**Background**
Spraying contractors treat small, wet or steep fields that a tractor cannot enter. They want an electric multirotor crop spraying drone that a crew of two can carry in a van, fill at the field edge and fly all day in short trips.

**Goals**
- Carry 16 kg of spray liquid and spray at least 2 L/min in total.
- Fly for 10 minutes from a full load, emptying it on the way.
- If one motor stops, keep enough lift to bring the full machine down.
- Pack by hand, without tools, into 0.9 × 0.9 m of van floor and 1.5 m of height.
- Let one person lift out any liquid container without tools. Full, it weighs 12 kg at most.
- Let the crew cut power to every drive with one action on the ground.
- Stay visible to the crew at dusk.

**Constraints**
- Volume: 120 machines a year.
- Works cost: aim for 5,000 US dollars, including one set of batteries.
- Mass ready to fly, without liquid: 28 kg at most.
- Take-off and landing within a 3 m square, on rough ground.
- Everything that holds or carries liquid stays at least 200 mm above the ground.
- Batteries: the contractors' chargers take lithium packs of 22.2 V and 22 Ah, 206 × 91 × 68 mm, 2.65 kg each. The number used is open.
- Radio: the contractors keep their 2.4 GHz handsets.
- Environment: 0 to 40 °C, sun, dust, light rain and drifting pesticide. Leaking liquid must not reach the electronics.

## Design

**1. What has to be lifted**

My dry budget is 21.6 kg, but a tally by groups comes to 24.8 kg. I size for the heavier case: with 16 kg of liquid, about 41 kg or 402 N.

Six rotors carry 67 N each in hover. I estimate 2.5 N m at 3,050 rpm for that. The motor is rated at 2.75 N m and peaks at 4.6 N m, which gives 67 × 4.6 / 2.5, about 123 N. I take 124 N as the load case for each arm, 1.85 times the weight in all.

Four rotors of the same total thrust would give 186 N each. With one dead, only an opposite pair balances: 372 N, too little. With six, I idle the rotor opposite the dead one, and four give 496 N. Eight would also do, but add a third more motors and arms.

**2. Two tanks at the ends, batteries in the middle**

One 16 kg tank breaks the 12 kg limit. Two tanks of 8.1 L weigh about 9 kg each when full. They hang through openings 220 mm fore and aft of the centre, so the middle stays free for batteries, wiring and arm roots. Each has its own pump, so an empty tank cannot feed air to the other. The pumps are held to equal flow to keep the machine level.

Each tank's floor falls by at least 9° from every side to the flat seat of its outlet. The outlet ends flush, since a rim 3 mm proud, or hollows beside it, would hold liquid back. Over this floor a 72 mm shoulder would leave the pair only 15.5 L, so the shoulder is 78 mm high and they hold 16.2 L to the necks.

The outlet valve reaches 21 mm below the floor, so a removed tank without feet could topple or spill pesticide. Two solid arches, one under each end, reach 10 mm below the valve and stand on four tips. Full, the tank's centre of mass lies 19 mm towards its nose; the tips reach 54 mm.

**3. Rotor circle and swept corner arms**

The rotors sit on an 825 mm radius. Neighbours are also 825 mm apart, so 732 mm propellers leave 93 mm between discs. The span is 1,650 + 732 = 2,382 mm.

A radial corner arm starting 285 mm out would begin inside the tank's shoulder. I start it at (201, 217) and sweep it to 67° from the cross axis. All six arms are then 540 mm long and share every made part.

**4. Laminate, chosen on cost**

Plates and tubes are phenolic laminate: cheap stock, light, insulating around leads and transparent to radio. Carbon laminate is much stiffer but costs several times as much.

The arm tube is 35 × 31 mm, with I = 28,300 mm⁴. At the end of the hinge plug, 124 N × 442 mm = 55 N m gives 34 MPa, still to be checked against the tube's fatigue strength. The price is stiffness: at 7 GPa the motor rises about 18 mm at full thrust. An aluminium tube of the same size would cut that to about 2 mm for 0.7 kg more per machine. It fits the same ends and is my fallback.

**5. Arms that fold upward and cannot fall**

Swung level towards the ends, the corner arms would make the machine 1.6 m long. Downward, the 520 mm from hinge to rotor exceeds the hinge's height of 488 mm. So they fold up through 100°.

- **Collar.** An M46 × 2 union nut clamps plug to root and bridges the split. At its thinnest ring, 50 outside and 46.2 inside, 124 N × 523 mm gives about 20 MPa.
- **Latch.** A sprung bolt drops into the hinge tongue in both positions. A push that tips the parked, empty machine puts about 45 N m on a folded arm. At roughly 6 mm from the pin that is 7.5 kN, or 265 MPa of shear in the 6 mm nose. Soft 420 stainless would yield near 200 MPa, so the bolt is hardened to 50 HRC after machining.
- **Root and plug.** These are 7075, because the same force bears on only 3.4 mm of the catch's depth.

**6. Direct drive**

A gearbox would add wear and mass for a speed that an outrunner reaches directly. I buy stator and magnet ring, and turn the base, bell and shaft. Lift passes through a circlip and shim into the lower of two 6901 bearings. The speed controller bolts under the aluminium motor seat, which cools it.

**7. Two packs in series**

Hover draws about 5.6 kW full and 2.7 kW empty. Spraying takes 16 / 2.4 = 6.7 minutes at a mean of 4.15 kW, then 3.3 minutes remain at 2.7 kW: 610 Wh. One pack holds 488 Wh, two hold 977 Wh.

In parallel, hover would draw 254 A, beyond the 200 A of a single isolator plug. In series, at 44.4 V, it draws 127 A. A 175 A fuse sits between the packs. One pull-out key on the open deck cuts the supply to every drive.

**8. Liquid below, electronics above**

The lower bay, 38 mm high, holds strainers, pumps, flow meters and manifolds, and is open at the sides. The upper bay, 50 mm high, is shut by four side panels and two bulkheads. Only unbroken 6 mm hoses pass through it, into the corner arms. Each pump can give 2 L/min and feeds two nozzles of 0.6 L/min at 3 bar. Power leads, signal lead and hose share the 24 mm bore through the hinge, with slack in the bay for folding.

**9. Legs set by the tank coupling**

Legs of 25 × 1.5 mm tube splay 20° and put the skids 686 mm apart. The coupling under each tank then clears the ground by 266 mm. If one skid takes the whole weight, each leg carries 201 N. Below its socket, 201 N × 135 mm = 27 N m gives 44 MPa, with no help from the cross tube.

**Making 120 a year**

- Plates and trays: routed from 3 and 2 mm laminate. Tubes: sawn from stock; all but the rails and the cross tube are then drilled in jigs.
- Spacers, tees, collars, knobs and motor shafts: turned. Roots, plugs, mounts, motor bases and bells: turned, then milled.
- Tanks: rotation-moulded HDPE with 3 mm walls and rounded corners that the powder can reach. Necks, outlets and bosses are spin-welded on. The feet, cut from 10 mm HDPE sheet, are hot-plate welded.
- Canopy: vacuum-formed ASA over one tool. An injection mould for a 360 × 282 mm shell would be shared by too few.
- Side panels, bulkheads and mount covers: printed in PA12 powder, with no moulds.
- Bought: propellers, motor sets, controllers, bearings, pumps, valves, nozzles, connectors and avionics.

**Assembly and service**

1. Build motors, then arms. The collar goes on over the tube's outer end before the rivets and motor mount.
2. Screw roots, panels, bulkheads and spacers to the middle plate.
3. Fit the plumbed lower plate, then the landing gear.
4. Fit power board and avionics, plug in the arms, and close the top plate.
5. Add latch knobs and battery tray, lower in the tanks, then fit batteries, canopy and propellers. The key goes in last.

In the field, two thumb screws free the canopy. Three hand screws and a latched coupling free a tank.

**Check against the brief**

The model that follows does not yet have the collar sensors. It must not be released without them.

- Payload 16 kg: met in lift and volume. The tanks hold 16.2 L, so even plain water reaches 16 kg.
- Spray rate: met, 2.4 L/min where 2 is asked.
- Ten minutes: calculated at 62% of the energy; to be tested.
- One motor stopped: lift met, 496 N against 402 N. Each working motor needs about 3.8 N m, above its rating, so heating and steering are to be tested.
- Packing: size met, 720 × 784 mm and about 1.35 m high, inside 900 × 900 mm and 1.5 m. The blades lie along the arms. Six red hook-and-loop straps, 20 × 400 mm, are not in the model yet and must be added; each ties the inner blade loosely to its arm and comes off before flight.
- Container: met, about 9 kg of the 12 allowed, without tools.
- Power cut: met with the rotors at rest, one key. While they turn, discs 93 mm apart ring it and it cannot be reached safely; the buyer must say whether the pilot's stop switch serves then.
- Dusk: four lamps; visibility to be tested.
- Dry mass: met on the tally, 24.8 kg against 28 kg; the 21.6 kg budget is not yet reached.
- 3 m square: size met, 2.38 m; landing on rough ground not shown. The leg's 44 MPa is for standing weight; the shock of touchdown must be set against the laminate's strength, then tested.
- Liquid parts above ground: met, 266 mm, over the 200 mm limit.
- Packs: met. Handset: the 2.4 GHz band is met; pairing with the receiver is to be tested once the buyer names their protocol.
- Weather and leaks: separate bays and IP65 modules, but not yet met. The two 15 mm lead grommets between the bays are open around their leads and must be sealed, and the bare power and lamp boards coated. Heat in the closed bay at 40 °C has to be worked out; the rest is to be tested.
- Cost: not costed, so the 5,000 dollars are not shown; the parts list must be priced before release. Laminate, stock tube, shared arms and few moulds serve it.

Trade-offs I accept, points still open, and one weak spot, the forgotten collar, to be changed before release:

- Arm flexibility may disturb the flight control; this is the first thing to test.
- Full-load hover leaves only 9% below rated torque, and that on an estimate. This stays open: the rotor's torque must be measured and the motor's heating at 40 °C worked out, with a larger motor if it falls short.
- With a forgotten collar, full thrust can dent the latch's catch. The arm could then fold in flight, so a sensor at each root must keep all motors from starting until its collar is home, at the cost of six more leads and an input for them, since every socket of the flight controller and the bus hub is taken. This need is missed: the sensor's seat in the root, the way of its lead into the bay and the input have still to be worked out.
- The collar's O-ring crosses the joint between plug and tube at every fold. Lead-ins protect it, but it will wear.
- The filler lies 71 mm beyond the tank's feet, so an empty tank that has been lifted out must be held while it is filled. A stand that keeps it from tipping has still to be designed.

design.py (build123d, millimetres) builds the pieces and their assembly, and ends with product, the parts list, where each made piece names the folder of its shop programs. Its other words: bodies: what moves as one, the first standing still; joins: how the copies of a body hold; joints: a tree, each at 0 in the pose drawn; stops: copies that meet at the end of a range; springs: their two ends; cables: drawn only; order: each copy with the way it comes from, and how far; show: about six seconds of the product at work; carries: the load of its use; yearly: how many are made in a year; spec: the ratings, loads, sizes and flows of such a product; drives: what moves each axis; tools: tool points with their payload; balances: it walks, flies, swims or balances. Part 1 of 4:

FILE: design.py
"""Six-rotor crop sprayer with twin tanks. x runs across the body, y along it, the nose is at -y."""
import functools
import math

from build123d import *


# ---------------------------------------------------------------- layout
ROTOR_CIRCLE = 825  # radius
ARM_LENGTH = 540  # plate edge to rotor axis
CORNER_HEADING = 67  # the corner arms are swept towards the body's long axis
ARM_HEADINGS = [0, CORNER_HEADING, 180 - CORNER_HEADING, 180, 180 + CORNER_HEADING, -CORNER_HEADING]
PLATE = 3
LOWER_BAY, UPPER_BAY = 38, 50
Z_LOWER = 406  # undersides of the three plates
Z_MIDDLE = Z_LOWER + PLATE + LOWER_BAY
Z_TOP = Z_MIDDLE + PLATE + UPPER_BAY
Z_FLOOR, Z_BAY, Z_DECK = Z_LOWER + PLATE, Z_MIDDLE + PLATE, Z_TOP + PLATE  # their upper faces
Z_ARM = Z_BAY + UPPER_BAY / 2

# ISO metric threads: pitch and clearance hole
PITCH = {3: 0.5, 4: 0.7, 6: 1}
CLEAR = {3: 3.4, 4: 4.5, 6: 6.6}
BOND = 0.1  # glue gap on the diameter of a bonded tube

# ---------------------------------------------------------------- plates
BODY_HALF = 165
LUG_HALF = 34
NOSE_ROOT_R = 15  # the middle plate bends most here, under a full tank
PLATE_END = [(BODY_HALF, 345, 20), (72, 345, 15), (26, 388, 20)]  # corners as (x, y, radius)
PLATE_WAIST = [(ROTOR_CIRCLE - ARM_LENGTH, LUG_HALF, 4), (268, 36, 15), (253, 56, 20), (223, 174, 20)]
DECK_NOTCH = [(156, 206, 6), (141, 190, 6), (118, 190, 4), (118, 164, 6), (96, 142.5, 6)]  # round the tank's shoulder
TANK_Y = 220
TANK_OPENING = [(116, 55.5, 6), (95.5, 76, 6)]
SHORT_SPACERS = [(150, 330), (153, 235), (152, 30)]
LONG_SPACER = (113, 45)  # carries the batteries
SPACER_D, SPACER_THREAD = 10, 9
HOSE_NOTCH = (-11, 38, 18)  # in the inner edge of each tank opening: middle in x, width, depth
HOSE_Y = 136
DECK_OPENING = (160, 216, 30)  # width, length, corner radius
GROMMET = (20, 15, 24)  # hole, bore that passes a plug, flange
LEAD_HOLE = (48, 46)  # leads to the lower bay, one each side
HOSE_GROMMET, HOSE_HOLE = (11, 6, 13.5), (146, 127)  # behind each corner arm
SPARE_HOLES = [(61, 305), (61, 333), (154, 297)]  # M3 for accessories, in each corner of the lower plate
TRAY_T = 2
BATTERY_TRAY = [(106, 26, 6), (121, 36, 6), (121, 55, 6), (100, 108, 10)]
AVIONICS_TRAY = (184, 122, -27)  # width, length, middle in y
AVIONICS_POSTS = [(x, y) for x in (-84, 84) for y in (26, -76)]
STANDOFF = 15

# ---------------------------------------------------------------- side panels and lamps
PANEL_AT, PANEL_TURN = (240, 102), 14  # middle of the outer face, and its normal from x
PANEL_LENGTH, PANEL_DEPTH, PANEL_WALL = 124, 10, 2
PANEL_SCREWS = [(-5.5, -56), (-5.5, 56)]
PANEL_PILOT = 2.3
LENS = (72, 30, 3)
LENS_R = 6
LAMP_BOARD, LAMP_BOARD_HOLE, BOARD_CORNER = (92, 22, 1.6), 2.7, 2
LAMP_SCREWS, LAMP_PLUGS, LAMP_DEPTH = 42, 22, 8
BULKHEAD_Y, BULKHEAD_HALF, BULKHEAD_END, BULKHEAD_GAP = 141, 100, (-62, 23), 0.3  # outer face, its straight half, its last corner seen from the corner arm
BULKHEAD_SCREWS, BULKHEAD_BOSS = [(-80, 135), (80, 135)], 10

# ---------------------------------------------------------------- fold joint, x along the arm from the plate's edge
TUBE_D, TUBE_BORE = 35, 31
ROOT_FLANGES = [(-54, -44), (-12, 0)]
ROOT_D, ROOT_WAIST, ROOT_BORE = 65, 42, 38
ROOT_SCREWS = [(x, y) for x in (-49, -6.5) for y in (-16, 16)]
ROOT_THREAD = 8
SLEEVE_BORE, SLEEVE_PLAY = 43.5, 0.1  # the collar's greased plain bore bridges the split
SPLIT = 26  # the faces of root and plug meet here
CABLE_BORE, CABLE_Z, ROOM_END = 24, -5, -24  # it lies low, under hinge and latch
PIN_X, PIN_Z, PIN_D, PIN_LENGTH, PIN_GRIP, PIN_PLAY = 20, 13, 5, 24, 0.02, 0.1  # the play lets the collar draw the faces shut
KNUCKLE_R = SPLIT - PIN_X
KNUCKLE_SLOT, SLOT_END, SLOT_FLOOR = 10, 9, 4
TONGUE_PLAY, TONGUE_R, TONGUE_UNDER = 0.1, 8, 7.5
TONGUE_END = PIN_X - TONGUE_R
PIN_SEAT_D, PIN_SEAT_Y = 6, 13
LOCK_D, LOCK_PITCH, LOCK_END = 46, 2, 12  # M46 x 2 on the root's nose
LOCK_RELIEF = (0, 3.5, 43)  # from, to, diameter
PLUG_SHOULDER, PLUG_END, SPIGOT_END, SPIGOT_BORE, SPIGOT_FLOOR = 36, 43, 98, 27, 31
RIVET_X, RIVET_HOLE = 79, 3.3
COLLAR_D, COLLAR_FROM, LIP_BORE = 50, 1, 35.3
COLLAR_RELIEF = (13.5, 17, 46.2)
RING_CORD, RING_GROOVE = 1.5, (38.5, 40.6, 37.5)  # O-ring 35 x 1.5 in the collar's lip, squeezed by a sixth
RING_LEAD, RING_LEAD_ANGLE, RING_LEAD_R = 1.5, 15, 2  # ISO 3601-2 lead-in on the plug and both ends of the tube, which the ring rides over
COLLAR_TURNS, COLLAR_SLIDE = 5.5, 32  # it is screwed off the root, then slid back on the arm as far as the rivet heads
FOLD = 100  # upwards, since the arms are longer than the legs
# A sprung bolt in the root drops into the tongue, spread and folded
BOLT_D, BOLT_HOLE, BOLT_FROM, BOLT_NOSE, BOLT_STROKE = 8, 8.15, -10, 6, 3.8
CATCH_HOLE, CATCH_DEPTH = 6.2, 3.7
KNOB_X, KNOB_D, KNOB_H, KNOB_STEM, KNOB_THREAD = -5, 11, 6, 4, 5
LATCH_SPRING = {"wire": 0.7, "outer": 7.5, "active_coils": 6, "free_length": 16, "fitted_length": 11}  # 6 N as fitted, 10 N pulled back

# ---------------------------------------------------------------- motor mount, x along the arm from the rotor axis
SLEEVE_D, SLEEVE_FROM, SLEEVE_TO = 42, -140, -62
TUBE_STOP, PASSAGE_D = -66, 26
TUBE_LENGTH = ARM_LENGTH + TUBE_STOP - PLUG_END
SEAT_Z, SEAT_T, SKIRT_Z, SKIRT_T = 14, 4, -6, 3
HEAD_HALF, HEAD_TIP, HEAD_TIP_HALF, HEAD_WIDE = 25, 40, 17, 22
WIRE_WINDOW = (9, 28)
PHASE_D, PHASE_PITCH, PHASE_SLOT = 4, 5, (7, 18)  # the leads drop straight from the winding into the controller
CLAMP_LUG = (14, 16, 30)  # length, width, reach below the axis
CLAMP_SCREW_Z, SLIT, SLIT_END = -24.5, 3, -88
LOCATOR_X, LOCATOR_HOLE, LOCATOR_SPOT = -76, 3.2, (6, 0.25)
MOTOR_CIRCLE = 40  # four M4
ESC_FROM, ESC_TO, ESC_WIDTH, ESC_T, ESC_EAR = -44, 34, 32, 14, 4.6
ESC_SCREWS = [(-27, 0), (30, 0)]
COVER_SCREWS = [(x, y) for x in (-14, 14) for y in (-11, 11)]
COVER_Z, COVER_WALL = -17, 2
COVER_ROWS = [(SLEEVE_TO + 0.3, SLEEVE_D / 2, 10, -SLEEVE_D / 2), (-HEAD_WIDE, HEAD_HALF, 17, COVER_Z), (HEAD_WIDE, HEAD_HALF, 17, COVER_Z), (HEAD_TIP, HEAD_TIP_HALF, 12, COVER_Z)]  # x, half width above and below, bottom
NOZZLE_THREAD, NOZZLE_Z, NOZZLE_END = 12, -9.5, -25
NOZZLE_NUT_H, NOZZLE_CAP_Z, TIP_FLANGE = 2.5, -20.5, (10.8, 1)
NOZZLE_GASKET_T, NOZZLE_SQUEEZE = 1.2, 0.2
SPRAY_ARMS = [1, 2, 4, 5]  # the corner arms carry the nozzles

# ---------------------------------------------------------------- motor, z from its seat
MOTOR_D, MOTOR_H = 103, 38
BASE_T, BASE_HUB_D, TOWER_D, TOWER_H = 4, 49, 36, 28
BASE_VENTS = (37, 14, 28)  # radius, width, degrees
BASE_THREAD = 7.1
BASE_BREAK = 0.3  # chamfer on the rim, which a hand meets when it folds the arm
STATOR_D, STACK_Z, STACK_H, SLOTS = 92, 11, 16, 36
AIR_GAP, MAGNETS, RING_BORE, RING_FROM, RING_TO = 0.4, 42, 99.6, 5, 33
SHAFT_D, BEARING_D, BEARING_W = 12, 24, 6  # 6901
BEARING_Z = (4, TOWER_H - BEARING_W)
SHIM_T, CLIP_T, CLIP_GROOVE = 0.5, 1, (11.5, 1.1)  # DIN 988 and DIN 471
WAVE_H = 1  # working height of the washer that preloads the bearings
BELL_BOSS, BELL_UNDER, BELL_SKIN, BELL_ROUND = TOWER_H + WAVE_H, 30.5, 1.8, 4
BELL_POCKET = (20, 46.5, 4)  # inner and outer radius, vane between two
BELL_VENTS = (41, 5)  # radius, diameter
PILOT_D, PILOT_H = 15, 5
PROP_CIRCLE = 28  # four M4

# ---------------------------------------------------------------- propeller, 29 x 9.5 inch
HUB_D, HUB_H, BLADE_Z = 42, 15, 11
PROP_PLATE = (38, 3)
# radius, chord ahead of and behind the blade's axis, thickness, pitch angle, rise; the rise lets the blade's own pull balance its lift
BLADE = [(12, 15, 15, 6.5, 0, 0), (35, 20, 20, 7, 3, 0.3), (60, 23, 24, 7, 13, 1), (90, 25, 33, 6.5, 20, 2), (125, 27, 42, 6, 19, 3), (160, 27, 41, 5.5, 16, 3.5),
         (200, 27, 35, 5, 13, 4.5), (240, 26, 29, 4.4, 11, 5), (280, 24, 22, 3.8, 9.5, 5.5), (315, 22, 17, 3.2, 8, 6), (343, 19, 12, 2.8, 7, 6), (359, 15, 8, 2.4, 6.5, 6), (366, 9, 3, 2, 6.5, 6)]
CAMBER = 0.04

# ---------------------------------------------------------------- tank, from the middle of its opening, y towards its nose
PAD_T = 4
Z_TANK = Z_BAY + PAD_T
TANK_WALL, TANK_ROUND = 3, 6
SUMP = [(112, 52), (92, 72)]  # 4 clear of the openings all round
SHOULDER = [*[(x, -y) for x, y in SUMP[::-1]], (SUMP[0][0], -27), (140, -27), (153, -13), (153, 91), (132, 113), (98, 113), (24, 172)]
SHOULDER_H, SHOULDER_BEVEL = 78, 12
SUMP_BOTTOM = [(SUMP[1][1], -135), (20, -151)]  # (y, z): wall, belly
SUMP_ENDS = [(SUMP[0][0], -136), SUMP_BOTTOM[-1]]  # (x, z): the floor falls to the outlet from all four sides
TANK_FOOT = (90, 100, 54, -182)  # inner and outer face in x, half length, tip, which stands 10 below the valve
FOOT_ARCH = (28, 22, 8)  # half width, height, corner radius
BELLY_Z = SUMP_BOTTOM[-1][1]
PAD = [(95, 78, 4), (118, 56, 4), (118, 32, 3), (140, 32, 3), (140, 85, 6), (124, 102, 6)]
TANK_KG = 8  # each holds 8.1 litres to the neck
FILLER_Y, FILLER_HOLE, FILLER_BORE = 125, 42, 37
FILLER_D, FILLER_PITCH, FILLER_H = 46, 1.5, 9  # M46 x 1.5
CAP_D, CAP_FROM, CAP_TO = 54, 1.5, 12.5  # its rim stops on the neck's flange
CAP_GASKET_T, CAP_SQUEEZE = 1.5, 0.3
OUTLET_D, OUTLET_H, OUTLET_HOLE, OUTLET_RISE = 35, 7, 24, TANK_WALL  # it ends flush with the floor
G14, G14_CORE, G14_PITCH = 13.16, 11.8, 1.337  # ISO 228 G1/4
OUTLET_THREAD = 2
HANDLE_W, HANDLE_T = 27, 6
HANDLE = [(75, 0), (75, 37), (-41, 37), (-60, 0)]  # (y, z) of its outside
LOCK_Y = 142
POST_D, POST_FOOT, POST_EARS = 40, 10, 28
TANK_SCREW = (18, 2, 11, 18, 55)  # collar and its height, grip and its height, shank
TANK_SCREW_THREAD = 20
SIDE_BOSSES, BOSS_SLOT = [(-131, 14), (131, 14)], 11  # with the nose they ring the handle; slots take up the moulding's scatter
TANK_BOSSES = [(0, LOCK_Y), *SIDE_BOSSES]
BOSS_D, BOSS_HOLE, BOSS_RISE = 26, 18, 14
INSERT_HOLE, INSERT_L, INSERT_HEAD, INSERT_GRIP = 8, 12.7, (12, 1), 0.08

# ---------------------------------------------------------------- canopy
GASKET_T, GASKET_GAP = 3, 2  # the canopy is pressed down onto the foam before its screws go in
Z_CANOPY = Z_DECK + GASKET_GAP
CANOPY_H, CANOPY_WALL, CANOPY_ROUND = 102, 2, 4
CANOPY_END_WALL = 2.1  # as formed, where the thumb screws bear
CANOPY_BASE = [(180, 70), (102, 141)]
CANOPY_ROOF = [(161, 48), (133, 78)]
CANOPY_BROW = (102, 137, 54)
CANOPY_LEAN = math.degrees(math.atan2(CANOPY_BASE[0][0] - CANOPY_ROOF[0][0], CANOPY_H))
CANOPY_SLOPE = math.degrees(math.atan2(CANOPY_H - CANOPY_BROW[2], CANOPY_BROW[1] - CANOPY_ROOF[1][1]))
SEAL_WASHER, SEAL_SQUEEZE = (9, 4, 1), 0.2  # inside the canopy, where it keeps the thumb screw captive
# One end of the canopy hooks over two pegs, and the foam lifts it behind their heads
PEG_NECK, PEG_NECK_L, PEG_HEAD, PEG_HEAD_H, PEG_LEAD = 7, 4.5, 9, 2, 1
PEG_THREAD, PEG_RELIEF, PEG_SLOT = 6, (-1.1, 0, 3), 1
PEG_HOLE, PEG_CATCH = PEG_HEAD + 0.5, (PEG_HEAD - PEG_NECK) / 2
WINDOW, WINDOW_LAP = (200, 56, 2), 6
BRACKET_L, BRACKET_T, BRACKET_FOOT, BRACKET_UP = 90, 2, 26, 26
BRACKET_R, BRACKET_HOLES, BRACKET_PITCH = 2, 16, 66
CLINCH_HOLE = 5.4

# ---------------------------------------------------------------- landing gear
SKID_X, SKID_D, SKID_WALL, SKID_LENGTH = 343, 20, 2, 704
FOAM_D, FOAM_LENGTH = 34, 157
SKID_Z = FOAM_D / 2
LEG_Y, LEG_D, LEG_LENGTH, SPLAY = 117, 25, 426, 20
GEAR_WALL = 1.5
LEG_REACH = (Z_MIDDLE - SKID_Z) / math.cos(math.radians(SPLAY))
SOCKET_D, TEE_LENGTH, TEE_FLOOR = 31, 50, 14
LEG_BRACKET_L, LEG_FLANGE, LEG_FLANGE_R, LEG_EAR = 62, 13, 16.5, (18, 6)
LEG_FLOOR = LEG_REACH - TEE_FLOOR - LEG_LENGTH
LEG_SCREWS_BLIND, LEG_SCREWS_THROUGH = [(-7, 0), (12, 0)], [(2, -18), (2, 18)]
LEG_BOLT, LEG_BOLT_HOLE = 48, 4.2  # below the plate, along the leg
BRACE_D, BRACE_X, BRACE_FLOOR = 20, 285, 16
CLAMP_T, CLAMP_EAR, CLAMP_BOLT_Y, CLAMP_END = 26, 13, -17.5, 42
CLAMP_OUTLINE = [(CLAMP_EAR, -23, 2), (CLAMP_EAR, -10, 3.2), (22, -10, 3), (22, 17, 6), (26, 22, 3), (26, CLAMP_END, 3)]
CROSS_D, CROSS_Y, CROSS_BALL, CROSS_SOCKET, CROSS_TEE_L, CROSS_FLOOR = 18, -42, 28, 23, 32, 13
BRACE_UP = (SKID_X - BRACE_X) / math.sin(math.radians(SPLAY))
BRACE_Z = SKID_Z + BRACE_UP * math.cos(math.radians(SPLAY))
BRACE_LENGTH, CROSS_LENGTH = 2 * (LEG_Y - BRACE_FLOOR), 2 * (BRACE_X - CROSS_FLOOR)
GEAR_PIN, LEG_PIN_Z, TUBE_LEAD = (3, 30), 34, 0.5  # spring pins place and clock the tees while the glue sets
RAIL_X, RAIL_D, RAIL_WALL, RAIL_LENGTH, RAIL_DROP = 143, 16, 1, 366, 12
HANGER_Y, HANGER_T, HANGER_SCREWS, HANGER_THREAD = 76, 6, 11, 6

# ---------------------------------------------------------------- batteries, electronics and pump
VOLTS, BATTERY = 44.4, (206, 91, 68)
STRAP_X, STRAP_W, STRAP_T = 50, 20, 1.5
MAT, MAT_X = (24, 176, 1.5), 80
PACK_STOP, STOP_SLEEVE = (10, 17), (19, 16)  # diameter, height
MAIN_SOCKET_AT, MAIN_SOCKET, MAIN_SOCKET_EARS = (-138, 29), (18, 36), 23
ISOLATOR_AT = (-205, 80)  # on the open deck, beside the canopy
MAIN_LEAD_D, MAIN_LEAD_H = 8.5, 31  # 6 AWG, and its height in the bay
GNSS_X, GNSS_H, GNSS_EARS, GNSS_LEAD = 130, 97, 12, (136, -32)  # its head stands above the packs
COMPASS = (22, 38, 12)
AERIAL_AT, AERIAL_L, SMA_D, SMA_PITCH = [(-70, -50), (-70, 50)], 160, 6.35, 0.706  # they reach below the tanks
FUSE_X, FUSE_HOLDER, FUSE_FEET = -106, (22, 66, 38), 22
POWER_BOARD, POWER_BOARD_Y = (120, 68, 2), 92
POWER_BOARD_SCREWS, POWER_BOARD_HOLE = [(x, y) for x in (-34, 34) for y in (-11, 11)], 3.2
ARM_SOCKET_ROWS, ARM_SOCKET = (-22, 0, 22), (18.3, 16, 8.4)  # XT60PW
XT60_PITCH, XT60_MOUTH, XT60_HOLE = 7.2, 16.4, 2.7
TERMINALS = [[(x, y) for x in (-16, 0, 16)] for y in (-9, 7)]  # plus and minus, each three M5 of 85 A under a three-hole lug
OUTLETS = [(x, -28) for x in (-16, 0, 16)]  # XT30 for the front pump, the power module and the rear pump
CONTROLLER, MODULE_Y, MODULE_L = (73, 48, 17), -62, 40
MODULES = {"hub": (52, 50, 14), "power": (0, 40, 15), "radio": (-50, 40, 13)}  # x, width, height
Z_AVIONICS = Z_BAY + STANDOFF + TRAY_T
Z_BOARD = Z_BAY + STANDOFF
# Each tank has its own strainer, pump, flow meter and manifold; places are those of the rear tank's
PORT_H, PUMP_Y, FITTING_X, FITTING_Y, MANIFOLD_Y, FITTING_FEET = 17, 18, 93, 72, 122, 9
PUMP_HEAD, PUMP_FEET = (36, 32, 34), [(x, y) for x in (-12, 12) for y in (-8, 66)]
SUCTION_D, PRESSURE_D, SPRAY_D = 10, 8, 6  # hoses

UP = (Align.CENTER, Align.CENTER, Align.MIN)
DOWN = (Align.CENTER, Align.CENTER, Align.MAX)
ALONG_X, ALONG_Y, FLIP = Rot(0, 90, 0), Rot(-90, 0, 0), Rot(180, 0, 0)  # turn z into x, y and -z


# ================================================================ places
def polar(radius, degrees):
    return radius * math.cos(math.radians(degrees)), radius * math.sin(math.radians(degrees))


def bolt_circle(diameter, count=4, start=45):
    return [polar(diameter / 2, start + k * 360 / count) for k in range(count)]


def corners(x, y):
    return [(x, y), (-x, y), (-x, -y), (x, -y)]


def spot(place, *point):
    return tuple((place * Pos(*point)).position)


def way(place, *direction):
    return tuple((place * Pos(*direction)).position - place.position)


def plan(places, points):
    return [spot(place, x, y, 0)[:2] for place in places for x, y in points]


MOUNTS = [Pos(*polar(ROTOR_CIRCLE, 60 * k), Z_ARM) * Rot(0, 0, heading) for k, heading in enumerate(ARM_HEADINGS)]
ARMS = [mount * Pos(-ARM_LENGTH, 0, 0) for mount in MOUNTS]
MOTORS = [mount * Pos(0, 0, SEAT_Z) for mount in MOUNTS]
ROTORS = [Pos(motor.position) * Rot(0, 0, 60 * k + 90) for k, motor in enumerate(MOTORS)]  # the blades lie square to the radius
HALF_TURNS = [Rot(0, 0, 0), Rot(0, 0, 180)]
TANKS = [turn * Pos(0, TANK_Y, Z_TANK) for turn in HALF_TURNS]
PANELS = [turn * Pos(PANEL_AT[0], side * PANEL_AT[1], Z_ARM) * Rot(0, 0, side * PANEL_TURN) for turn in HALF_TURNS for side in (1, -1)]
LEGS = [turn * Pos(SKID_X, y, SKID_Z) * Rot(0, -SPLAY, 0) for turn in HALF_TURNS for y in (-LEG_Y, LEG_Y)]
LEG_TOPS = [leg * Pos(0, 0, LEG_REACH) * Rot(0, SPLAY, 0) for leg in LEGS]
CLAMPS = [leg * Pos(0, 0, BRACE_UP) * (FLIP if k % 2 else Rot(0, 0, 0)) for k, leg in enumerate(LEGS)]
HANGERS = [Pos(x, y, Z_LOWER) for x, y in corners(RAIL_X, HANGER_Y)]
BRACKET_GAP = SEAL_WASHER[2] - SEAL_SQUEEZE
CANOPY_INSIDE = CANOPY_BASE[0][0] - (CANOPY_WALL + BRACKET_GAP) / math.cos(math.radians(CANOPY_LEAN)) + GASKET_GAP * math.tan(math.radians(CANOPY_LEAN))
BRACKETS = [turn * Pos(CANOPY_INSIDE, 0, Z_DECK) for turn in HALF_TURNS]
BRACKET_WALL = Rot(0, 90 - CANOPY_LEAN, 0)  # z out of the bracket's upright, -x up along it
BRACKET_POINTS = [(-BRACKET_HOLES, y) for y in (-BRACKET_PITCH / 2, BRACKET_PITCH / 2)]
WINDOW_PLACE = Pos(0, -(CANOPY_BROW[1] + CANOPY_ROOF[1][1]) / 2, (CANOPY_BROW[2] + CANOPY_H) / 2) * Rot(CANOPY_SLOPE, 0, 0)
MAIN_SOCKETS = [Pos(MAIN_SOCKET_AT[0], side * MAIN_SOCKET_AT[1], Z_DECK) for side in (1, -1)] + [Pos(*ISOLATOR_AT, Z_DECK)]
BOARD_PLACE = Pos(0, POWER_BOARD_Y, Z_BOARD)
ARM_SOCKETS = [BOARD_PLACE * Pos(side * POWER_BOARD[0] / 2, ARM_SOCKET_ROWS[row], POWER_BOARD[2]) * Rot(0, 0, 90 - 90 * side)
               for side, row in ((1, 1), (1, 2), (-1, 2), (-1, 1), (-1, 0), (1, 0))]
CIRCUITS = [turn * Pos(0, 0, Z_FLOOR) for turn in HALF_TURNS]
PUMPS, STRAINERS, METERS, MANIFOLDS = ([circuit * Pos(*point) for circuit in CIRCUITS] for point in ((0, PUMP_Y), (-FITTING_X, FITTING_Y), (FITTING_X, FITTING_Y), (FITTING_X, MANIFOLD_Y)))
COMPASS_HOLES = [(-x, -y) for x, y in SPARE_HOLES[:2]]
COMPASS_AT, COMPASS_FEET = (COMPASS_HOLES[0][0], (COMPASS_HOLES[0][1] + COMPASS_HOLES[1][1]) / 2), math.dist(*COMPASS_HOLES) / 2

ROOT_HOLES = plan(ARMS, ROOT_SCREWS)
PANEL_HOLES = plan(PANELS, PANEL_SCREWS) + plan(HALF_TURNS, BULKHEAD_SCREWS)
LEG_HOLES = plan(LEG_TOPS, LEG_SCREWS_BLIND + LEG_SCREWS_THROUGH)
SHORT_HOLES = [p for x, y in SHORT_SPACERS for p in corners(x, y)]
LONG_HOLES = corners(*LONG_SPACER)
LOCK_HOLES = plan(TANKS, [(0, LOCK_Y)])
POST_HOLES = plan(TANKS, [(-POST_EARS, LOCK_Y), (POST_EARS, LOCK_Y)])
HANGER_HOLES = plan(HANGERS, [(-HANGER_SCREWS, 0), (HANGER_SCREWS, 0)])
FITTING_HOLES = plan(STRAINERS + METERS + MANIFOLDS, [(0, -FITTING_FEET), (0, FITTING_FEET)])
PUMP_HOLES = plan(PUMPS, PUMP_FEET)
LEAD_HOLES, HOSE_HOLES = corners(*LEAD_HOLE)[:2], corners(*HOSE_HOLE)
BOARD_HOLES = plan([BOARD_PLACE], POWER_BOARD_SCREWS)
FUSE_HOLES = [(FUSE_X, -FUSE_FEET), (FUSE_X, FUSE_FEET)]
BRACKET_FEET = plan(BRACKETS, BRACKET_POINTS)
DECK_HOLES = plan(MAIN_SOCKETS, [(0, -MAIN_SOCKET_EARS), (0, MAIN_SOCKET_EARS)]) + [(GNSS_X, -GNSS_EARS), (GNSS_X, GNSS_EARS)]

# drilled holes of each plate by diameter
LOWER_DRILLING = {CLEAR[3]: HANGER_HOLES + FITTING_HOLES + PUMP_HOLES + [p for x, y in SPARE_HOLES for p in corners(x, y)], CLEAR[4]: SHORT_HOLES + POST_HOLES, CLEAR[6]: LOCK_HOLES + AERIAL_AT}
MIDDLE_DRILLING = {CLEAR[3]: PANEL_HOLES + AVIONICS_POSTS + BOARD_HOLES, CLEAR[4]: ROOT_HOLES + LEG_HOLES + SHORT_HOLES + LONG_HOLES + FUSE_HOLES, CLEAR[6]: LOCK_HOLES,
                   HOSE_GROMMET[0]: HOSE_HOLES, GROMMET[0]: LEAD_HOLES}
TOP_DRILLING = {CLEAR[3]: PANEL_HOLES + DECK_HOLES, CLEAR[4]: ROOT_HOLES + LONG_HOLES + BRACKET_FEET, GROMMET[0]: [GNSS_LEAD]}
BATTERY_TRAY_DRILLING, AVIONICS_TRAY_DRILLING = {CLEAR[4]: LONG_HOLES}, {CLEAR[3]: AVIONICS_POSTS}


# ================================================================ sketches and features that pieces share
def outline(points):
    """A closed outline through (x, y) or (x, y, corner radius)."""
    with BuildSketch() as shape:
        Polygon(*[p[:2] for p in points], align=None)
        for x, y, *radius in points:
            if radius:
                fillet(shape.vertices().sort_by_distance((x, y, 0))[0], radius[0])
    return shape.sketch


def both_sides(half):
    return [*half, *[(-x, *rest) for x, *rest in half[::-1]]]


def all_round(quarter):
    return both_sides([(x, -y, *rest) for x, y, *rest in quarter[::-1]] + list(quarter))


def inset(points, distance):
    """The corners of an anticlockwise polygon whose sides are moved inwards."""
    moved = []
    for a, b, c in zip(points[-1:] + points[:-1], points, points[1:] + points[:1]):
        m, n = (Vector(p[1] - q[1], q[0] - p[0]).normalized() for p, q in ((a, b), (b, c)))
        moved.append(tuple(Vector(*b[:2]) + (m + n) * (distance / (1 + m.dot(n))))[:2])
    return moved


def lathe(section, axis=Axis.Z):
    """Revolves a half section of (diameter, height) or (diameter, height, corner radius) about z or x."""
    flat = outline([(d / 2, h, *rest) for d, h, *rest in section])
    return revolve((Plane.XZ if axis == Axis.Z else Plane.ZX) * flat, axis)


def bore(diameter, depth):
    Cylinder(diameter / 2, depth, align=DOWN, mode=Mode.SUBTRACT)


def tapped(size, depth):
    """A blind thread, drilled three pitches deeper."""
    bore(size, depth)
    bore(size - PITCH[size], depth + 3 * PITCH[size])


def drilled(pattern):
    for diameter, points in pattern.items():
        with Locations(*points):
            Hole(diameter / 2)


def tube(diameter, wall, length, lead=0):
    with BuildPart() as part:
        with BuildSketch():
            Circle(diameter / 2)
            Circle(diameter / 2 - wall, mode=Mode.SUBTRACT)
        extrude(amount=length)
        if lead:
            chamfer(part.edges().filter_by(GeomType.CIRCLE).group_by(SortBy.RADIUS)[-1], lead)
    return part.part


# ================================================================ body
CORNER_LUG = [(*spot(ARMS[1], 0, -LUG_HALF, 0)[:2], 4), (*spot(ARMS[1], 0, LUG_HALF + 5.6, 0)[:2], 4)]


def tank_openings():
    with BuildSketch() as shape:
        with Locations((0, TANK_Y), (0, -TANK_Y)):
            add(outline(all_round(TANK_OPENING)))
    return shape.sketch


def lower_plate_shape():
    with BuildSketch() as shape:
        add(outline(all_round(PLATE_END)))
        add(tank_openings(), mode=Mode.SUBTRACT)
        with Locations(*plan(TANKS, [(HOSE_NOTCH[0], -TANK_OPENING[1][1])])):
            RectangleRounded(HOSE_NOTCH[1], 2 * HOSE_NOTCH[2], 6, mode=Mode.SUBTRACT)
    return shape.sketch


def middle_plate_shape():
    with BuildSketch() as shape:
        add(outline(all_round([*PLATE_WAIST, CORNER_LUG[0], (BODY_HALF, CORNER_LUG[1][1], NOSE_ROOT_R), *PLATE_END])))
        add(tank_openings(), mode=Mode.SUBTRACT)
        for x, y in SIDE_BOSSES:  # slots that point at the nose screw
            with Locations(*plan(TANKS, [(x, y)])):
                SlotOverall(BOSS_SLOT, CLEAR[6], math.degrees(math.atan2(LOCK_Y - y, -x)), mode=Mode.SUBTRACT)
    return shape.sketch


def top_plate_shape():
    with BuildSketch() as shape:
        add(outline(all_round(PLATE_WAIST + CORNER_LUG + DECK_NOTCH)))
        RectangleRounded(*DECK_OPENING, mode=Mode.SUBTRACT)
        with Locations((FUSE_X, 0)):
            RectangleRounded(FUSE_HOLDER[0] + 4, FUSE_HOLDER[1] + 4, 5, mode=Mode.SUBTRACT)  # the fuse is changed through it
        with Locations(*plan(MAIN_SOCKETS, [(0, 0)])):
            RectangleRounded(MAIN_SOCKET[0] + 0.6, MAIN_SOCKET[1] + 0.6, 3.3, mode=Mode.SUBTRACT)
        for point, heading in zip(plan(ARMS, [(0, 0)]), ARM_HEADINGS):  # notches for the latch knobs
            with Locations(point):
                SlotCenterToCenter(2 * (BOLT_STROKE - KNOB_X), KNOB_STEM + 1, heading, mode=Mode.SUBTRACT)
    return shape.sketch


def battery_tray_shape():
    with BuildSketch() as shape:
        add(outline(all_round(BATTERY_TRAY)))
        with Locations(*corners(STRAP_X, BATTERY[1] + 2.5)):
            SlotOverall(STRAP_W + 8, 5, mode=Mode.SUBTRACT)
        with GridLocations(50, 92, 3, 2):
            RectangleRounded(22, 60, 8, mode=Mode.SUBTRACT)
    return shape.sketch


def avionics_tray_shape():
    with BuildSketch() as shape:
        with Locations((0, AVIONICS_TRAY[2])):
            RectangleRounded(*AVIONICS_TRAY[:2], 8)
    return shape.sketch


def routed(shape, thickness, pattern):
    with BuildPart() as part:
        extrude(shape, thickness)
        drilled(pattern)
    return part.part


def make_lower_plate():
    return routed(lower_plate_shape(), PLATE, LOWER_DRILLING)


def make_middle_plate():
    return routed(middle_plate_shape(), PLATE, MIDDLE_DRILLING)


def make_top_plate():
    return routed(top_plate_shape(), PLATE, TOP_DRILLING)


def make_battery_tray():
    return routed(battery_tray_shape(), PLATE, BATTERY_TRAY_DRILLING)


def make_avionics_tray():
    return routed(avionics_tray_shape(), TRAY_T, AVIONICS_TRAY_DRILLING)


def spacer_outside(length):
    return [(SPACER_D - 1, 0), (SPACER_D, 0.5), (SPACER_D, length - 0.5), (SPACER_D - 1, length)]


def spacer(length):
    with BuildPart() as part:
        lathe([(0, 0), *spacer_outside(length), (0, length)])
        with Locations(FLIP, Pos(0, 0, length)):
            tapped(4, SPACER_THREAD)
    return part.part


def make_short_spacer():
    return spacer(LOWER_BAY)


def make_long_spacer():
    return spacer(UPPER_BAY)


def make_side_panel():
    """x out of the body; it closes the bay between two arms and houses a position lamp."""
    back = Plane.YZ.offset(-PANEL_WALL)
    with BuildPart() as part:
        Box(PANEL_DEPTH, PANEL_LENGTH, UPPER_BAY, align=(Align.MAX, Align.CENTER, Align.CENTER))
        fillet(part.edges().filter_by(Axis.Z), 2)
        with BuildSketch(back):
            RectangleRounded(PANEL_LENGTH - 22, UPPER_BAY - 2 * PANEL_WALL, 3)
        extrude(amount=-PANEL_DEPTH, mode=Mode.SUBTRACT)
        with BuildSketch(back):
            RectangleRounded(LENS[0] + 4, LENS[1] + 5, LENS_R + 2.5)
        extrude(amount=-2.5)
        with BuildSketch(back):
            with GridLocations(2 * LAMP_SCREWS, 0, 2, 1):
                Circle(3)
                Circle(0.85, mode=Mode.SUBTRACT)
        extrude(amount=PANEL_WALL - LAMP_DEPTH)
        with BuildSketch(Plane.YZ):
            RectangleRounded(LENS[0] + 0.6, LENS[1] + 0.6, LENS_R + 0.3)
        extrude(amount=-LENS[2], mode=Mode.SUBTRACT)
        with BuildSketch(Plane.YZ):
            RectangleRounded(LENS[0] - 6, LENS[1] - 6, LENS_R - 3)
        extrude(amount=-PANEL_DEPTH, mode=Mode.SUBTRACT)
        with Locations(*PANEL_SCREWS):
            Hole(PANEL_PILOT / 2)
    return part.part


def make_bulkhead():
    """It shuts the electronics off from a tank, from one corner root to the other."""
    x, y = BULKHEAD_END
    face = [*plan([ARMS[1]], [(ROOT_FLANGES[0][0] - BULKHEAD_GAP, y), (x, y)]), (BULKHEAD_HALF, BULKHEAD_Y)]
    face += [(-x, y) for x, y in face[::-1]]
    back = inset(face[::-1], -PANEL_WALL)[1:-1]
    end = spot(ARMS[1], ROOT_FLANGES[0][0] - BULKHEAD_GAP, y - PANEL_WALL, 0)[:2]
    with BuildPart() as part:
        with BuildSketch():
            add(outline([*face, (-end[0], end[1]), *back, end]))
            with Locations(*BULKHEAD_SCREWS):
                Circle(BULKHEAD_BOSS / 2)
        extrude(amount=UPPER_BAY)
        drilled({PANEL_PILOT: BULKHEAD_SCREWS})
    return part.part


def make_battery_mat():
    with BuildPart() as part:
        with BuildSketch():
            RectangleRounded(*MAT[:2], 3)
        extrude(amount=MAT[2])
    return part.part


def make_stop_sleeve():
    return tube(STOP_SLEEVE[0], (STOP_SLEEVE[0] - PACK_STOP[0]) / 2, STOP_SLEEVE[1])


def make_lamp_lens():
    with BuildPart() as part:
        with BuildSketch():
            RectangleRounded(*LENS[:2], LENS_R)
        extrude(amount=LENS[2])
    return part.part


def bare_board(size, holes):
    with BuildPart() as part:
        with BuildSketch():
            RectangleRounded(*size[:2], BOARD_CORNER)
        extrude(amount=size[2])
        drilled(holes)
    return part.part


def make_lamp_board():
    return bare_board(LAMP_BOARD, {LAMP_BOARD_HOLE: [(-LAMP_SCREWS, 0), (LAMP_SCREWS, 0)]})


def make_power_board():
    pins = plan(ARM_SOCKETS, [(-XT60_MOUTH, side * XT60_PITCH / 2) for side in (1, -1)])
    return bare_board(POWER_BOARD, {POWER_BOARD_HOLE: POWER_BOARD_SCREWS, XT60_HOLE: [(x, y - POWER_BOARD_Y) for x, y in pins]})


# ================================================================ canopy
def canopy_facets():
    """The planes of one quarter's facets, each given by three corners."""
    (side, nose), (roof_side, roof_nose) = [(*p, 0) for p in CANOPY_BASE], [(*p, CANOPY_H) for p in CANOPY_ROOF]
    middle = lambda p: (0, *p[1:])
    return [((side[0], 0, 0), side, roof_side), (side, nose, CANOPY_BROW), (CANOPY_BROW, roof_nose, roof_side),
            (nose, middle(nose), CANOPY_BROW), (CANOPY_BROW, middle(CANOPY_BROW), roof_nose)]


def canopy_body(wall=0, below=0):
    """The canopy's outside, or with wall its inside, carried on for so far below its rim."""
    with BuildPart() as part:
        with Locations((0, 0, -below)):
            Box(500, 400, CANOPY_H - wall + below, align=UP)
        for facet in canopy_facets():
            for sx, sy in corners(1, 1):
                a, b, c = (Vector(sx * x, sy * y, z) for x, y, z in facet)
                normal = (b - a).cross(c - a).normalized()
                normal = normal if normal.Z > 0 else -normal
                split(bisect_by=Plane(a - normal * wall, z_dir=normal), keep=Keep.BOTTOM)
        fillet(part.edges() - part.faces().sort_by(Axis.Z)[0].edges(), CANOPY_ROUND - wall)
    return part.part


CANOPY_SCREWS = [Pos(0, 0, -Z_CANOPY) * bracket * BRACKET_WALL * Pos(x, y, BRACKET_GAP + CANOPY_END_WALL) for bracket in BRACKETS for x, y in BRACKET_POINTS]
CANOPY_HOLES = [(place * Pos(-PEG_CATCH, 0), PEG_HOLE) for place in CANOPY_SCREWS[:2]] + [(place, CLEAR[4]) for place in CANOPY_SCREWS[2:]]
PEG_TOP = PEG_NECK_L + PEG_HEAD_H
PEG_OUTSIDE = [(3, -PEG_THREAD), (4, 0.5 - PEG_THREAD), (4, 0), (PEG_NECK, 0), (PEG_NECK, PEG_NECK_L), (PEG_HEAD, PEG_NECK_L), (PEG_HEAD, PEG_TOP - PEG_LEAD), (PEG_HEAD - 2 * PEG_LEAD, PEG_TOP)]


def window_opening():
    with BuildSketch() as shape:
        RectangleRounded(WINDOW[0] - 2 * WINDOW_LAP, WINDOW[1] - 2 * WINDOW_LAP, 5)
    return shape.sketch


def make_canopy():
    with BuildPart() as part:
        add(canopy_body())
        add(canopy_body(CANOPY_WALL, 1), mode=Mode.SUBTRACT)
        extrude(WINDOW_PLACE * window_opening(), 2 * CANOPY_WALL, both=True, mode=Mode.SUBTRACT)
        for place, diameter in CANOPY_HOLES:
            with Locations(place):
                Hole(diameter / 2, 2 * CANOPY_WALL)
    return part.part


def make_canopy_window():
    """Tinted acrylic."""
    with BuildPart() as part:
        with BuildSketch():
            RectangleRounded(*WINDOW[:2], 5)
        extrude(amount=WINDOW[2])
    return part.part


def make_canopy_gasket():
    rim = all_round(CANOPY_BASE)
    with BuildPart() as part:
        extrude(outline([(*p, 5) for p in inset(rim, -1.5)]), GASKET_T)
        extrude(outline([(*p, 2) for p in inset(rim, 2.5)]), GASKET_T, mode=Mode.SUBTRACT)
    return part.part


def make_canopy_bracket():
    """Its origin is the heel, where the outer faces of foot and upright meet."""
    tip, along = Vector(*polar(BRACKET_UP, 90 + CANOPY_LEAN)), Vector(*polar(BRACKET_T, CANOPY_LEAN))
    heel = -BRACKET_T / math.tan(math.radians(45 - CANOPY_LEAN / 2))
    section = [(-BRACKET_FOOT, 0), (0, 0, BRACKET_R + BRACKET_T), tuple(tip)[:2], tuple(tip - along)[:2], (heel, BRACKET_T, BRACKET_R), (-BRACKET_FOOT, BRACKET_T)]
    with BuildPart() as part:
        extrude(Plane.XZ * outline(section), BRACKET_L / 2, both=True)
        with Locations(*[face * Pos(x, y) for face in (Pos(0, 0, BRACKET_T), BRACKET_WALL) for x, y in BRACKET_POINTS]):
            bore(CLINCH_HOLE, BRACKET_T)
    return part.part


def make_canopy_peg():
    """z = 0 is the shoulder that seats on the bracket."""
    with BuildPart() as part:
        lathe([(0, -PEG_THREAD), *PEG_OUTSIDE[:2], *groove(*PEG_RELIEF, 4, PEG_NECK), *PEG_OUTSIDE[4:], (0, PEG_TOP)])
        with Locations((0, 0, PEG_TOP)):
            Box(PEG_SLOT, 2 * PEG_HEAD, PEG_SLOT, align=DOWN, mode=Mode.SUBTRACT)
    return part.part


# ================================================================ tanks
@functools.cache
def tank_core():
    """The tank's facets, moved in by its corner radius."""
    r = TANK_ROUND
    shoulder = inset(both_sides(SHOULDER), r)
    bevel_from = SHOULDER_H - SHOULDER_BEVEL - r * math.tan(math.radians(22.5))
    sides, ends = (inset(both_sides([*floor[::-1], (floor[0][0], 3 * r)]), r) for floor in (SUMP_BOTTOM, SUMP_ENDS))
    with BuildPart() as part:
        extrude(Plane.YZ * outline(sides), SUMP[0][0], both=True)
        extrude(Plane.XZ * outline(ends), SUMP[0][0], both=True, mode=Mode.INTERSECT)
        extrude(outline(inset(all_round(SUMP), r)), 2 * BELLY_Z, both=True, mode=Mode.INTERSECT)
        extrude(Pos(0, 0, r) * outline(shoulder), bevel_from - r)
        loft([Pos(0, 0, bevel_from) * outline(shoulder), Pos(0, 0, SHOULDER_H - r) * outline(inset(shoulder, SHOULDER_H - r - bevel_from))], ruled=True)
    return part.part


@functools.cache
def tank_body():
    return offset(tank_core(), TANK_ROUND, kind=Kind.ARC, mode=Mode.PRIVATE)


def tank_room():
    return offset(tank_body(), -TANK_WALL, kind=Kind.ARC, mode=Mode.PRIVATE)


def make_tank():
    """Its corners are rounded for the powder to reach them"""
    body, room = tank_body(), tank_room()
    with BuildPart() as part:
        add(body)
        add(room, mode=Mode.SUBTRACT)
        with Locations((0, FILLER_Y, SHOULDER_H)):
            Hole(FILLER_HOLE / 2, 2 * TANK_WALL)
        with Locations((0, 0, BELLY_Z)):
            Hole(OUTLET_HOLE / 2, 2 * TANK_WALL)
        with Locations(*TANK_BOSSES):
            Hole(BOSS_HOLE / 2, 2 * TANK_WALL)
    return part.part


def handle_shape():
    """Seen from the side: the tank's y is x here."""
    under = inset([HANDLE[-1], *HANDLE[:-1]], HANDLE_T)
    foot = HANDLE[3][0] + HANDLE_T / math.sin(math.atan2(HANDLE[2][1], HANDLE[2][0] - HANDLE[3][0]))
    return outline([HANDLE[0], (*HANDLE[1], 4), (*HANDLE[2], 6), HANDLE[3], (foot, 0), (*under[3], 6), (*under[2], 5.5), (under[1][0], 0)])


def make_tank_handle():
    with BuildPart() as part:
        extrude(handle_shape(), HANDLE_W)
    return part.part


def make_tank_foot():
    """An arch under one end of the tank's floor, which lets a removed tank stand clear of its valve."""
    inner, outer, half, tip = TANK_FOOT
    width, high, radius = FOOT_ARCH
    (wall, top), (start, belly) = SUMP_ENDS
    seat = [(x, belly + (x - start) * (top - belly) / (wall - start)) for x in (outer, inner)]
    with BuildPart() as part:
        extrude(Plane.XZ * outline([(inner, tip), (outer, tip), *seat]), half, both=True)
        extrude(Plane.YZ * outline(both_sides([(width, tip - radius), (width, tip + high, radius)])), 2 * outer, both=True, mode=Mode.SUBTRACT)
    return part.part


NECK_OUTSIDE = [(FILLER_HOLE - 1.4, -5), (FILLER_HOLE - 0.4, -4.5), (FILLER_HOLE - 0.4, 0), (52, 0), (52, 1.5), (FILLER_D - 2.2, 1.5), (FILLER_D - 2.2, 3.9),
                (FILLER_D, 3.9), (FILLER_D, FILLER_H - 1), (FILLER_D - 2, FILLER_H)]
CAP_FLOOR = FILLER_H + CAP_GASKET_T - CAP_SQUEEZE
CAP_OUTSIDE = [(CAP_D - 1, CAP_FROM), (CAP_D, CAP_FROM + 0.5), (CAP_D, CAP_TO - 1.5), (CAP_D - 3, CAP_TO)]
CAP_RELIEF = (FILLER_D + 0.4, CAP_FLOOR - 2.4)
CAP_VENT = 5
OUTLET_OUTSIDE = [(OUTLET_D - 2, -OUTLET_H), (OUTLET_D, 1 - OUTLET_H), (OUTLET_D, 0), (OUTLET_HOLE - 0.4, 0), (OUTLET_HOLE - 0.4, OUTLET_RISE - 0.5), (OUTLET_HOLE - 1.4, OUTLET_RISE)]
BOSS_OUTSIDE = [(BOSS_D - 1, -PAD_T), (BOSS_D, 0.5 - PAD_T), (BOSS_D, 0), (BOSS_HOLE - 0.4, 0), (BOSS_HOLE - 0.4, BOSS_RISE - 1), (BOSS_HOLE - 2.4, BOSS_RISE)]
BOSS_RECESS, BOSS_SEAT, BOSS_FLOOR = INSERT_HEAD[0] + 0.2, INSERT_HEAD[1] - PAD_T, INSERT_L + 1.8 - PAD_T


def make_filler_neck():
    with BuildPart() as part:
        lathe([(FILLER_BORE, NECK_OUTSIDE[0][1]), *NECK_OUTSIDE, (FILLER_BORE, FILLER_H)])
    return part.part


def make_filler_cap():
    relief, start = CAP_RELIEF
    with BuildPart() as part:
        lathe([(FILLER_D, CAP_FROM), *CAP_OUTSIDE, (CAP_VENT, CAP_TO), (CAP_VENT, CAP_FLOOR), (relief, CAP_FLOOR), (relief, start), (FILLER_D, start)])
    return part.part


def make_cap_gasket():
    return tube(FILLER_D - 0.5, 5, CAP_GASKET_T)


def make_tank_outlet():
    with BuildPart() as part:
        lathe([(G14, -OUTLET_H), *OUTLET_OUTSIDE, (G14_CORE, OUTLET_RISE), (G14_CORE, OUTLET_THREAD), (G14, OUTLET_THREAD)])
    return part.part


def make_tank_boss():
    """A blind plug, welded into the tank's floor. The head of its insert stands on the plate, so the screw clamps no plastic."""
    with BuildPart() as part:
        lathe([(BOSS_RECESS, -PAD_T), *BOSS_OUTSIDE, (0, BOSS_RISE), (0, BOSS_FLOOR), (INSERT_HOLE, BOSS_FLOOR), (INSERT_HOLE, BOSS_SEAT), (BOSS_RECESS, BOSS_SEAT)])
    return part.part


def make_tank_pad():
    with BuildPart() as part:
        extrude(outline(both_sides(PAD)), PAD_T)
    return part.part


def lozenge(radius, reach, ear):
    """A disc with two round ears on x, joined by tangents."""
    lean = math.asin((radius - ear) / reach)
    quarter = [(reach + ear * math.sin(lean), ear * math.cos(lean)), (radius * math.sin(lean), radius * math.cos(lean))]
    with BuildSketch() as shape:
        add(outline(all_round(quarter)))
        Circle(radius)
        with GridLocations(2 * reach, 0, 2, 1):
            Circle(ear)
    return shape.sketch


def post_foot():
    return lozenge(POST_D / 2 + 1, POST_EARS, 6)


def make_lock_post():
    """Stands between the nose lugs, so that the tank screw cannot draw them together."""
    with BuildPart() as part:
        extrude(post_foot(), POST_FOOT)
        Cylinder(POST_D / 2, LOWER_BAY, align=UP)
        drilled({CLEAR[6]: [(0, 0)], 4: [(-POST_EARS, 0), (POST_EARS, 0)]})
    return part.part


def tank_screw_outside():
    collar, collar_h, grip, grip_h, shank = TANK_SCREW
    return [(grip - 2, -collar_h - grip_h), (grip, 1 - collar_h - grip_h), (grip, -collar_h), (collar, -collar_h), (collar, 0), (6, 0), (6, shank - 0.8), (4.4, shank)]


def make_tank_screw():
    with BuildPart() as part:
        section = tank_screw_outside()
        lathe([(0, section[0][1]), *section, (0, section[-1][1])])
    return part.part


# ================================================================ fold joint
(ROOT_BACK, ROOT_NECK), (ROOT_FRONT, _) = ROOT_FLANGES
LAND_D = SLEEVE_BORE - SLEEVE_PLAY
SPIGOT_D = TUBE_BORE - 2 * BOND
RING_LEAD_D = TUBE_D - 2 * RING_LEAD * math.tan(math.radians(RING_LEAD_ANGLE))


ROOT_NOSE = [(LAND_D - 1, SPLIT), (LAND_D, SPLIT - 0.5), (LAND_D, LOCK_END + (LOCK_D - LAND_D) / 2), (LOCK_D, LOCK_END)]
ROOT_FLANGE = [(ROOT_D - 1, 0), (ROOT_D, -0.5)]
ROOT_OUTSIDE = [(ROOT_D - 1, ROOT_BACK), (ROOT_D, ROOT_BACK + 0.5), (ROOT_D, ROOT_NECK), (ROOT_WAIST, ROOT_NECK), (ROOT_WAIST, ROOT_FRONT), (ROOT_D, ROOT_FRONT), *ROOT_FLANGE[::-1],
                (LOCK_RELIEF[2], LOCK_RELIEF[0]), (LOCK_RELIEF[2], LOCK_RELIEF[1]), (LOCK_D, LOCK_RELIEF[1]), *ROOT_NOSE[::-1]]
ROOT_INSIDE = [(ROOT_BORE + 2, ROOT_BACK), (ROOT_BORE, ROOT_BACK + 1), (ROOT_BORE, ROOM_END)]
STOP_REACH = LAND_D / 2 - PIN_Z + 0.3  # of the stop face, from the pin
SPRING_SEAT = BOLT_FROM - LATCH_SPRING["fitted_length"]
PLUG_SHANK = [(LAND_D, PLUG_SHOULDER - 0.5), (LAND_D - 1, PLUG_SHOULDER), (TUBE_D, PLUG_SHOULDER), (TUBE_D, PLUG_END - RING_LEAD, RING_LEAD_R), (RING_LEAD_D, PLUG_END),
              (SPIGOT_D, PLUG_END), (SPIGOT_D, SPIGOT_END - 0.7), (SPIGOT_D - 1.4, SPIGOT_END)]

TUBE_OUTSIDE = [(RING_LEAD_D, 0), (TUBE_D, RING_LEAD, RING_LEAD_R), (TUBE_D, TUBE_LENGTH - RING_LEAD, RING_LEAD_R), (RING_LEAD_D, TUBE_LENGTH)]
COLLAR_OUTSIDE = [(COLLAR_D - 1, COLLAR_FROM), (COLLAR_D, COLLAR_FROM + 0.5), (COLLAR_D, PLUG_END - 2), (COLLAR_D - 4, PLUG_END)]
COLLAR_SLEEVE = [(SLEEVE_BORE, PLUG_SHOULDER), (LIP_BORE + 1, PLUG_SHOULDER), (LIP_BORE, PLUG_SHOULDER + 0.5)]
CATCHES = [Pos(PIN_X, 0, PIN_Z) * Rot(0, angle - 90, 0) * Pos(0, 0, TONGUE_R) for angle in (0, FOLD)]  # the mouths of the tongue's two holes, z outwards
BOLT_TIP = TONGUE_END + CATCH_DEPTH - 0.3
BOLT_NECK = TONGUE_END - 0.8  # the nose begins here, after a cone of 45 degrees that clears the folded tongue
BOLT_OUTSIDE = [(BOLT_D - 0.6, BOLT_FROM), (BOLT_D, BOLT_FROM + 0.3), (BOLT_D, BOLT_NECK - (BOLT_D - BOLT_NOSE) / 2), (BOLT_NOSE, BOLT_NECK), (BOLT_NOSE, BOLT_TIP - 0.3), (BOLT_NOSE - 0.6, BOLT_TIP)]
KNOB_SEAT = PIN_Z + BOLT_D / 2
KNOB_UNDER = UPPER_BAY / 2 + PLATE + 0.5 - KNOB_SEAT
KNOB_RELIEF = (-1, 0, 2.3)
KNOB_OUTSIDE = [(2.3, -KNOB_THREAD), (3, 0.35 - KNOB_THREAD), (3, 0), (KNOB_STEM, 0), (KNOB_STEM, KNOB_UNDER), (KNOB_D, KNOB_UNDER), (KNOB_D, KNOB_UNDER + KNOB_H - 1), (KNOB_D - 2, KNOB_UNDER + KNOB_H)]


def groove(start, end, floor, left, right):
    return [(left, start), (floor, start), (floor, end), (right, end)]


def knuckle_slot():
    with BuildSketch() as shape:
        with Locations((SLOT_END, 0)):
            RectangleRounded(2 * SPLIT, KNUCKLE_SLOT, 2.6, align=(Align.MIN, Align.CENTER))
    return shape.sketch


def knuckle_relief():
    """What the plug's face sweeps through, down to the flat that the folded arm stops on."""
    folded = Pos(PIN_X, PIN_Z) * Rot(0, 0, FOLD)
    wall, corner, knuckle = plan([folded], [(UPPER_BAY / 2, STOP_REACH), (KNUCKLE_R, STOP_REACH), (KNUCKLE_R, -KNUCKLE_R * math.tan(math.radians(FOLD / 2)))])
    return outline([wall, corner, (*knuckle, KNUCKLE_R), (SPLIT, 0), (SPLIT + 5, 0), (SPLIT + 5, wall[1])])


def knob_slot():
    """Its ends stop the latch."""
    with BuildSketch() as shape:
        with Locations((KNOB_X - BOLT_STROKE / 2, 0)):
            SlotOverall(KNOB_STEM + BOLT_STROKE, KNOB_STEM + 0.4)
    return shape.sketch


def make_arm_root():
    relief = knuckle_relief()
    with BuildPart() as part:
        lathe([*ROOT_OUTSIDE, (0, SPLIT), (0, ROOM_END), *ROOT_INSIDE[::-1]], Axis.X)
        Box(4 * ROOT_D, 2 * ROOT_D, UPPER_BAY, mode=Mode.INTERSECT)
        for z, diameter, floor in ((CABLE_Z, CABLE_BORE, ROOM_END - 1), (PIN_Z, BOLT_HOLE, SPRING_SEAT)):
            with Locations(Pos(SPLIT, 0, z) * ALONG_X):
                bore(diameter, SPLIT - floor)
        extrude(Plane.XZ * relief, ROOT_D / 2, both=True, mode=Mode.SUBTRACT)
        extrude(Pos(0, 0, SLOT_FLOOR) * knuckle_slot(), ROOT_D, mode=Mode.SUBTRACT)
        extrude(Pos(0, 0, PIN_Z) * knob_slot(), ROOT_D, mode=Mode.SUBTRACT)
        with Locations(Pos(PIN_X, PIN_SEAT_Y, PIN_Z) * ALONG_Y):
            bore(PIN_D - PIN_GRIP, ROOT_D)
            Cylinder(PIN_SEAT_D / 2, ROOT_D, align=UP, mode=Mode.SUBTRACT)
        with Locations(*[face * Pos(x, y, UPPER_BAY / 2) for face in (Rot(0, 0, 0), FLIP) for x, y in ROOT_SCREWS]):
            tapped(4, ROOT_THREAD)
    return part.part


def make_hinge_plug():
    top = PIN_Z + TONGUE_R
    tongue = outline([(SPLIT, TONGUE_UNDER), (SPLIT, top), (TONGUE_END, top, TONGUE_R), (TONGUE_END, TONGUE_UNDER)])
    with BuildPart() as part:
        lathe([(0, SPLIT), (LAND_D, SPLIT), *PLUG_SHANK, (SPIGOT_BORE, SPIGOT_END), (SPIGOT_BORE, SPIGOT_FLOOR), (0, SPIGOT_FLOOR)], Axis.X)
        extrude(Plane.XZ * tongue, KNUCKLE_SLOT / 2 - TONGUE_PLAY, both=True)
        with Locations(Pos(SPIGOT_FLOOR + 0.5, 0, CABLE_Z) * ALONG_X):
            bore(CABLE_BORE, SPIGOT_FLOOR)
        with Locations(*[catch * Pos(0, 0, 1) for catch in CATCHES]):
            bore(CATCH_HOLE, CATCH_DEPTH + 1)
        with Locations(Pos(PIN_X, 0, PIN_Z) * ALONG_Y):
            Hole((PIN_D + PIN_PLAY) / 2)
        with Locations(Pos(RIVET_X, 0, 0) * ALONG_Y):
            Hole(RIVET_HOLE / 2)
    return part.part


def make_collar():
    """A union nut that rides on the arm: it screws onto the root, and its lip draws the plug's face against the root's."""
    with BuildPart() as part:
        lathe([(LOCK_D, COLLAR_FROM), *groove(*COLLAR_RELIEF, LOCK_D, SLEEVE_BORE), *COLLAR_SLEEVE, *groove(*RING_GROOVE, LIP_BORE, LIP_BORE), (LIP_BORE, PLUG_END), *COLLAR_OUTSIDE[::-1]], Axis.X)
    return part.part


def make_latch_bolt():
    with BuildPart() as part:
        lathe([(0, BOLT_FROM), *BOLT_OUTSIDE, (0, BOLT_TIP)], Axis.X)
        drilled({3: [(KNOB_X, 0)]})
    return part.part


def make_latch_knob():
    with BuildPart() as part:
        lathe([(0, -KNOB_THREAD), *KNOB_OUTSIDE[:2], *groove(*KNOB_RELIEF, 3, KNOB_STEM), *KNOB_OUTSIDE[4:], (0, KNOB_UNDER + KNOB_H)])
    return part.part


def make_latch_spring():
    return tube(LATCH_SPRING["outer"], LATCH_SPRING["wire"], LATCH_SPRING["fitted_length"])


def make_arm_tube():
    with BuildPart() as part:
        lathe([(TUBE_BORE, 0), *TUBE_OUTSIDE, (TUBE_BORE, TUBE_LENGTH)], Axis.X)
        with Locations(Pos(RIVET_X - PLUG_END, 0, 0) * ALONG_Y):
            Hole(RIVET_HOLE / 2)
        with Locations((TUBE_LENGTH + LOCATOR_X - TUBE_STOP, 0, 0)):
            bore(LOCATOR_HOLE, TUBE_D)
    return part.part
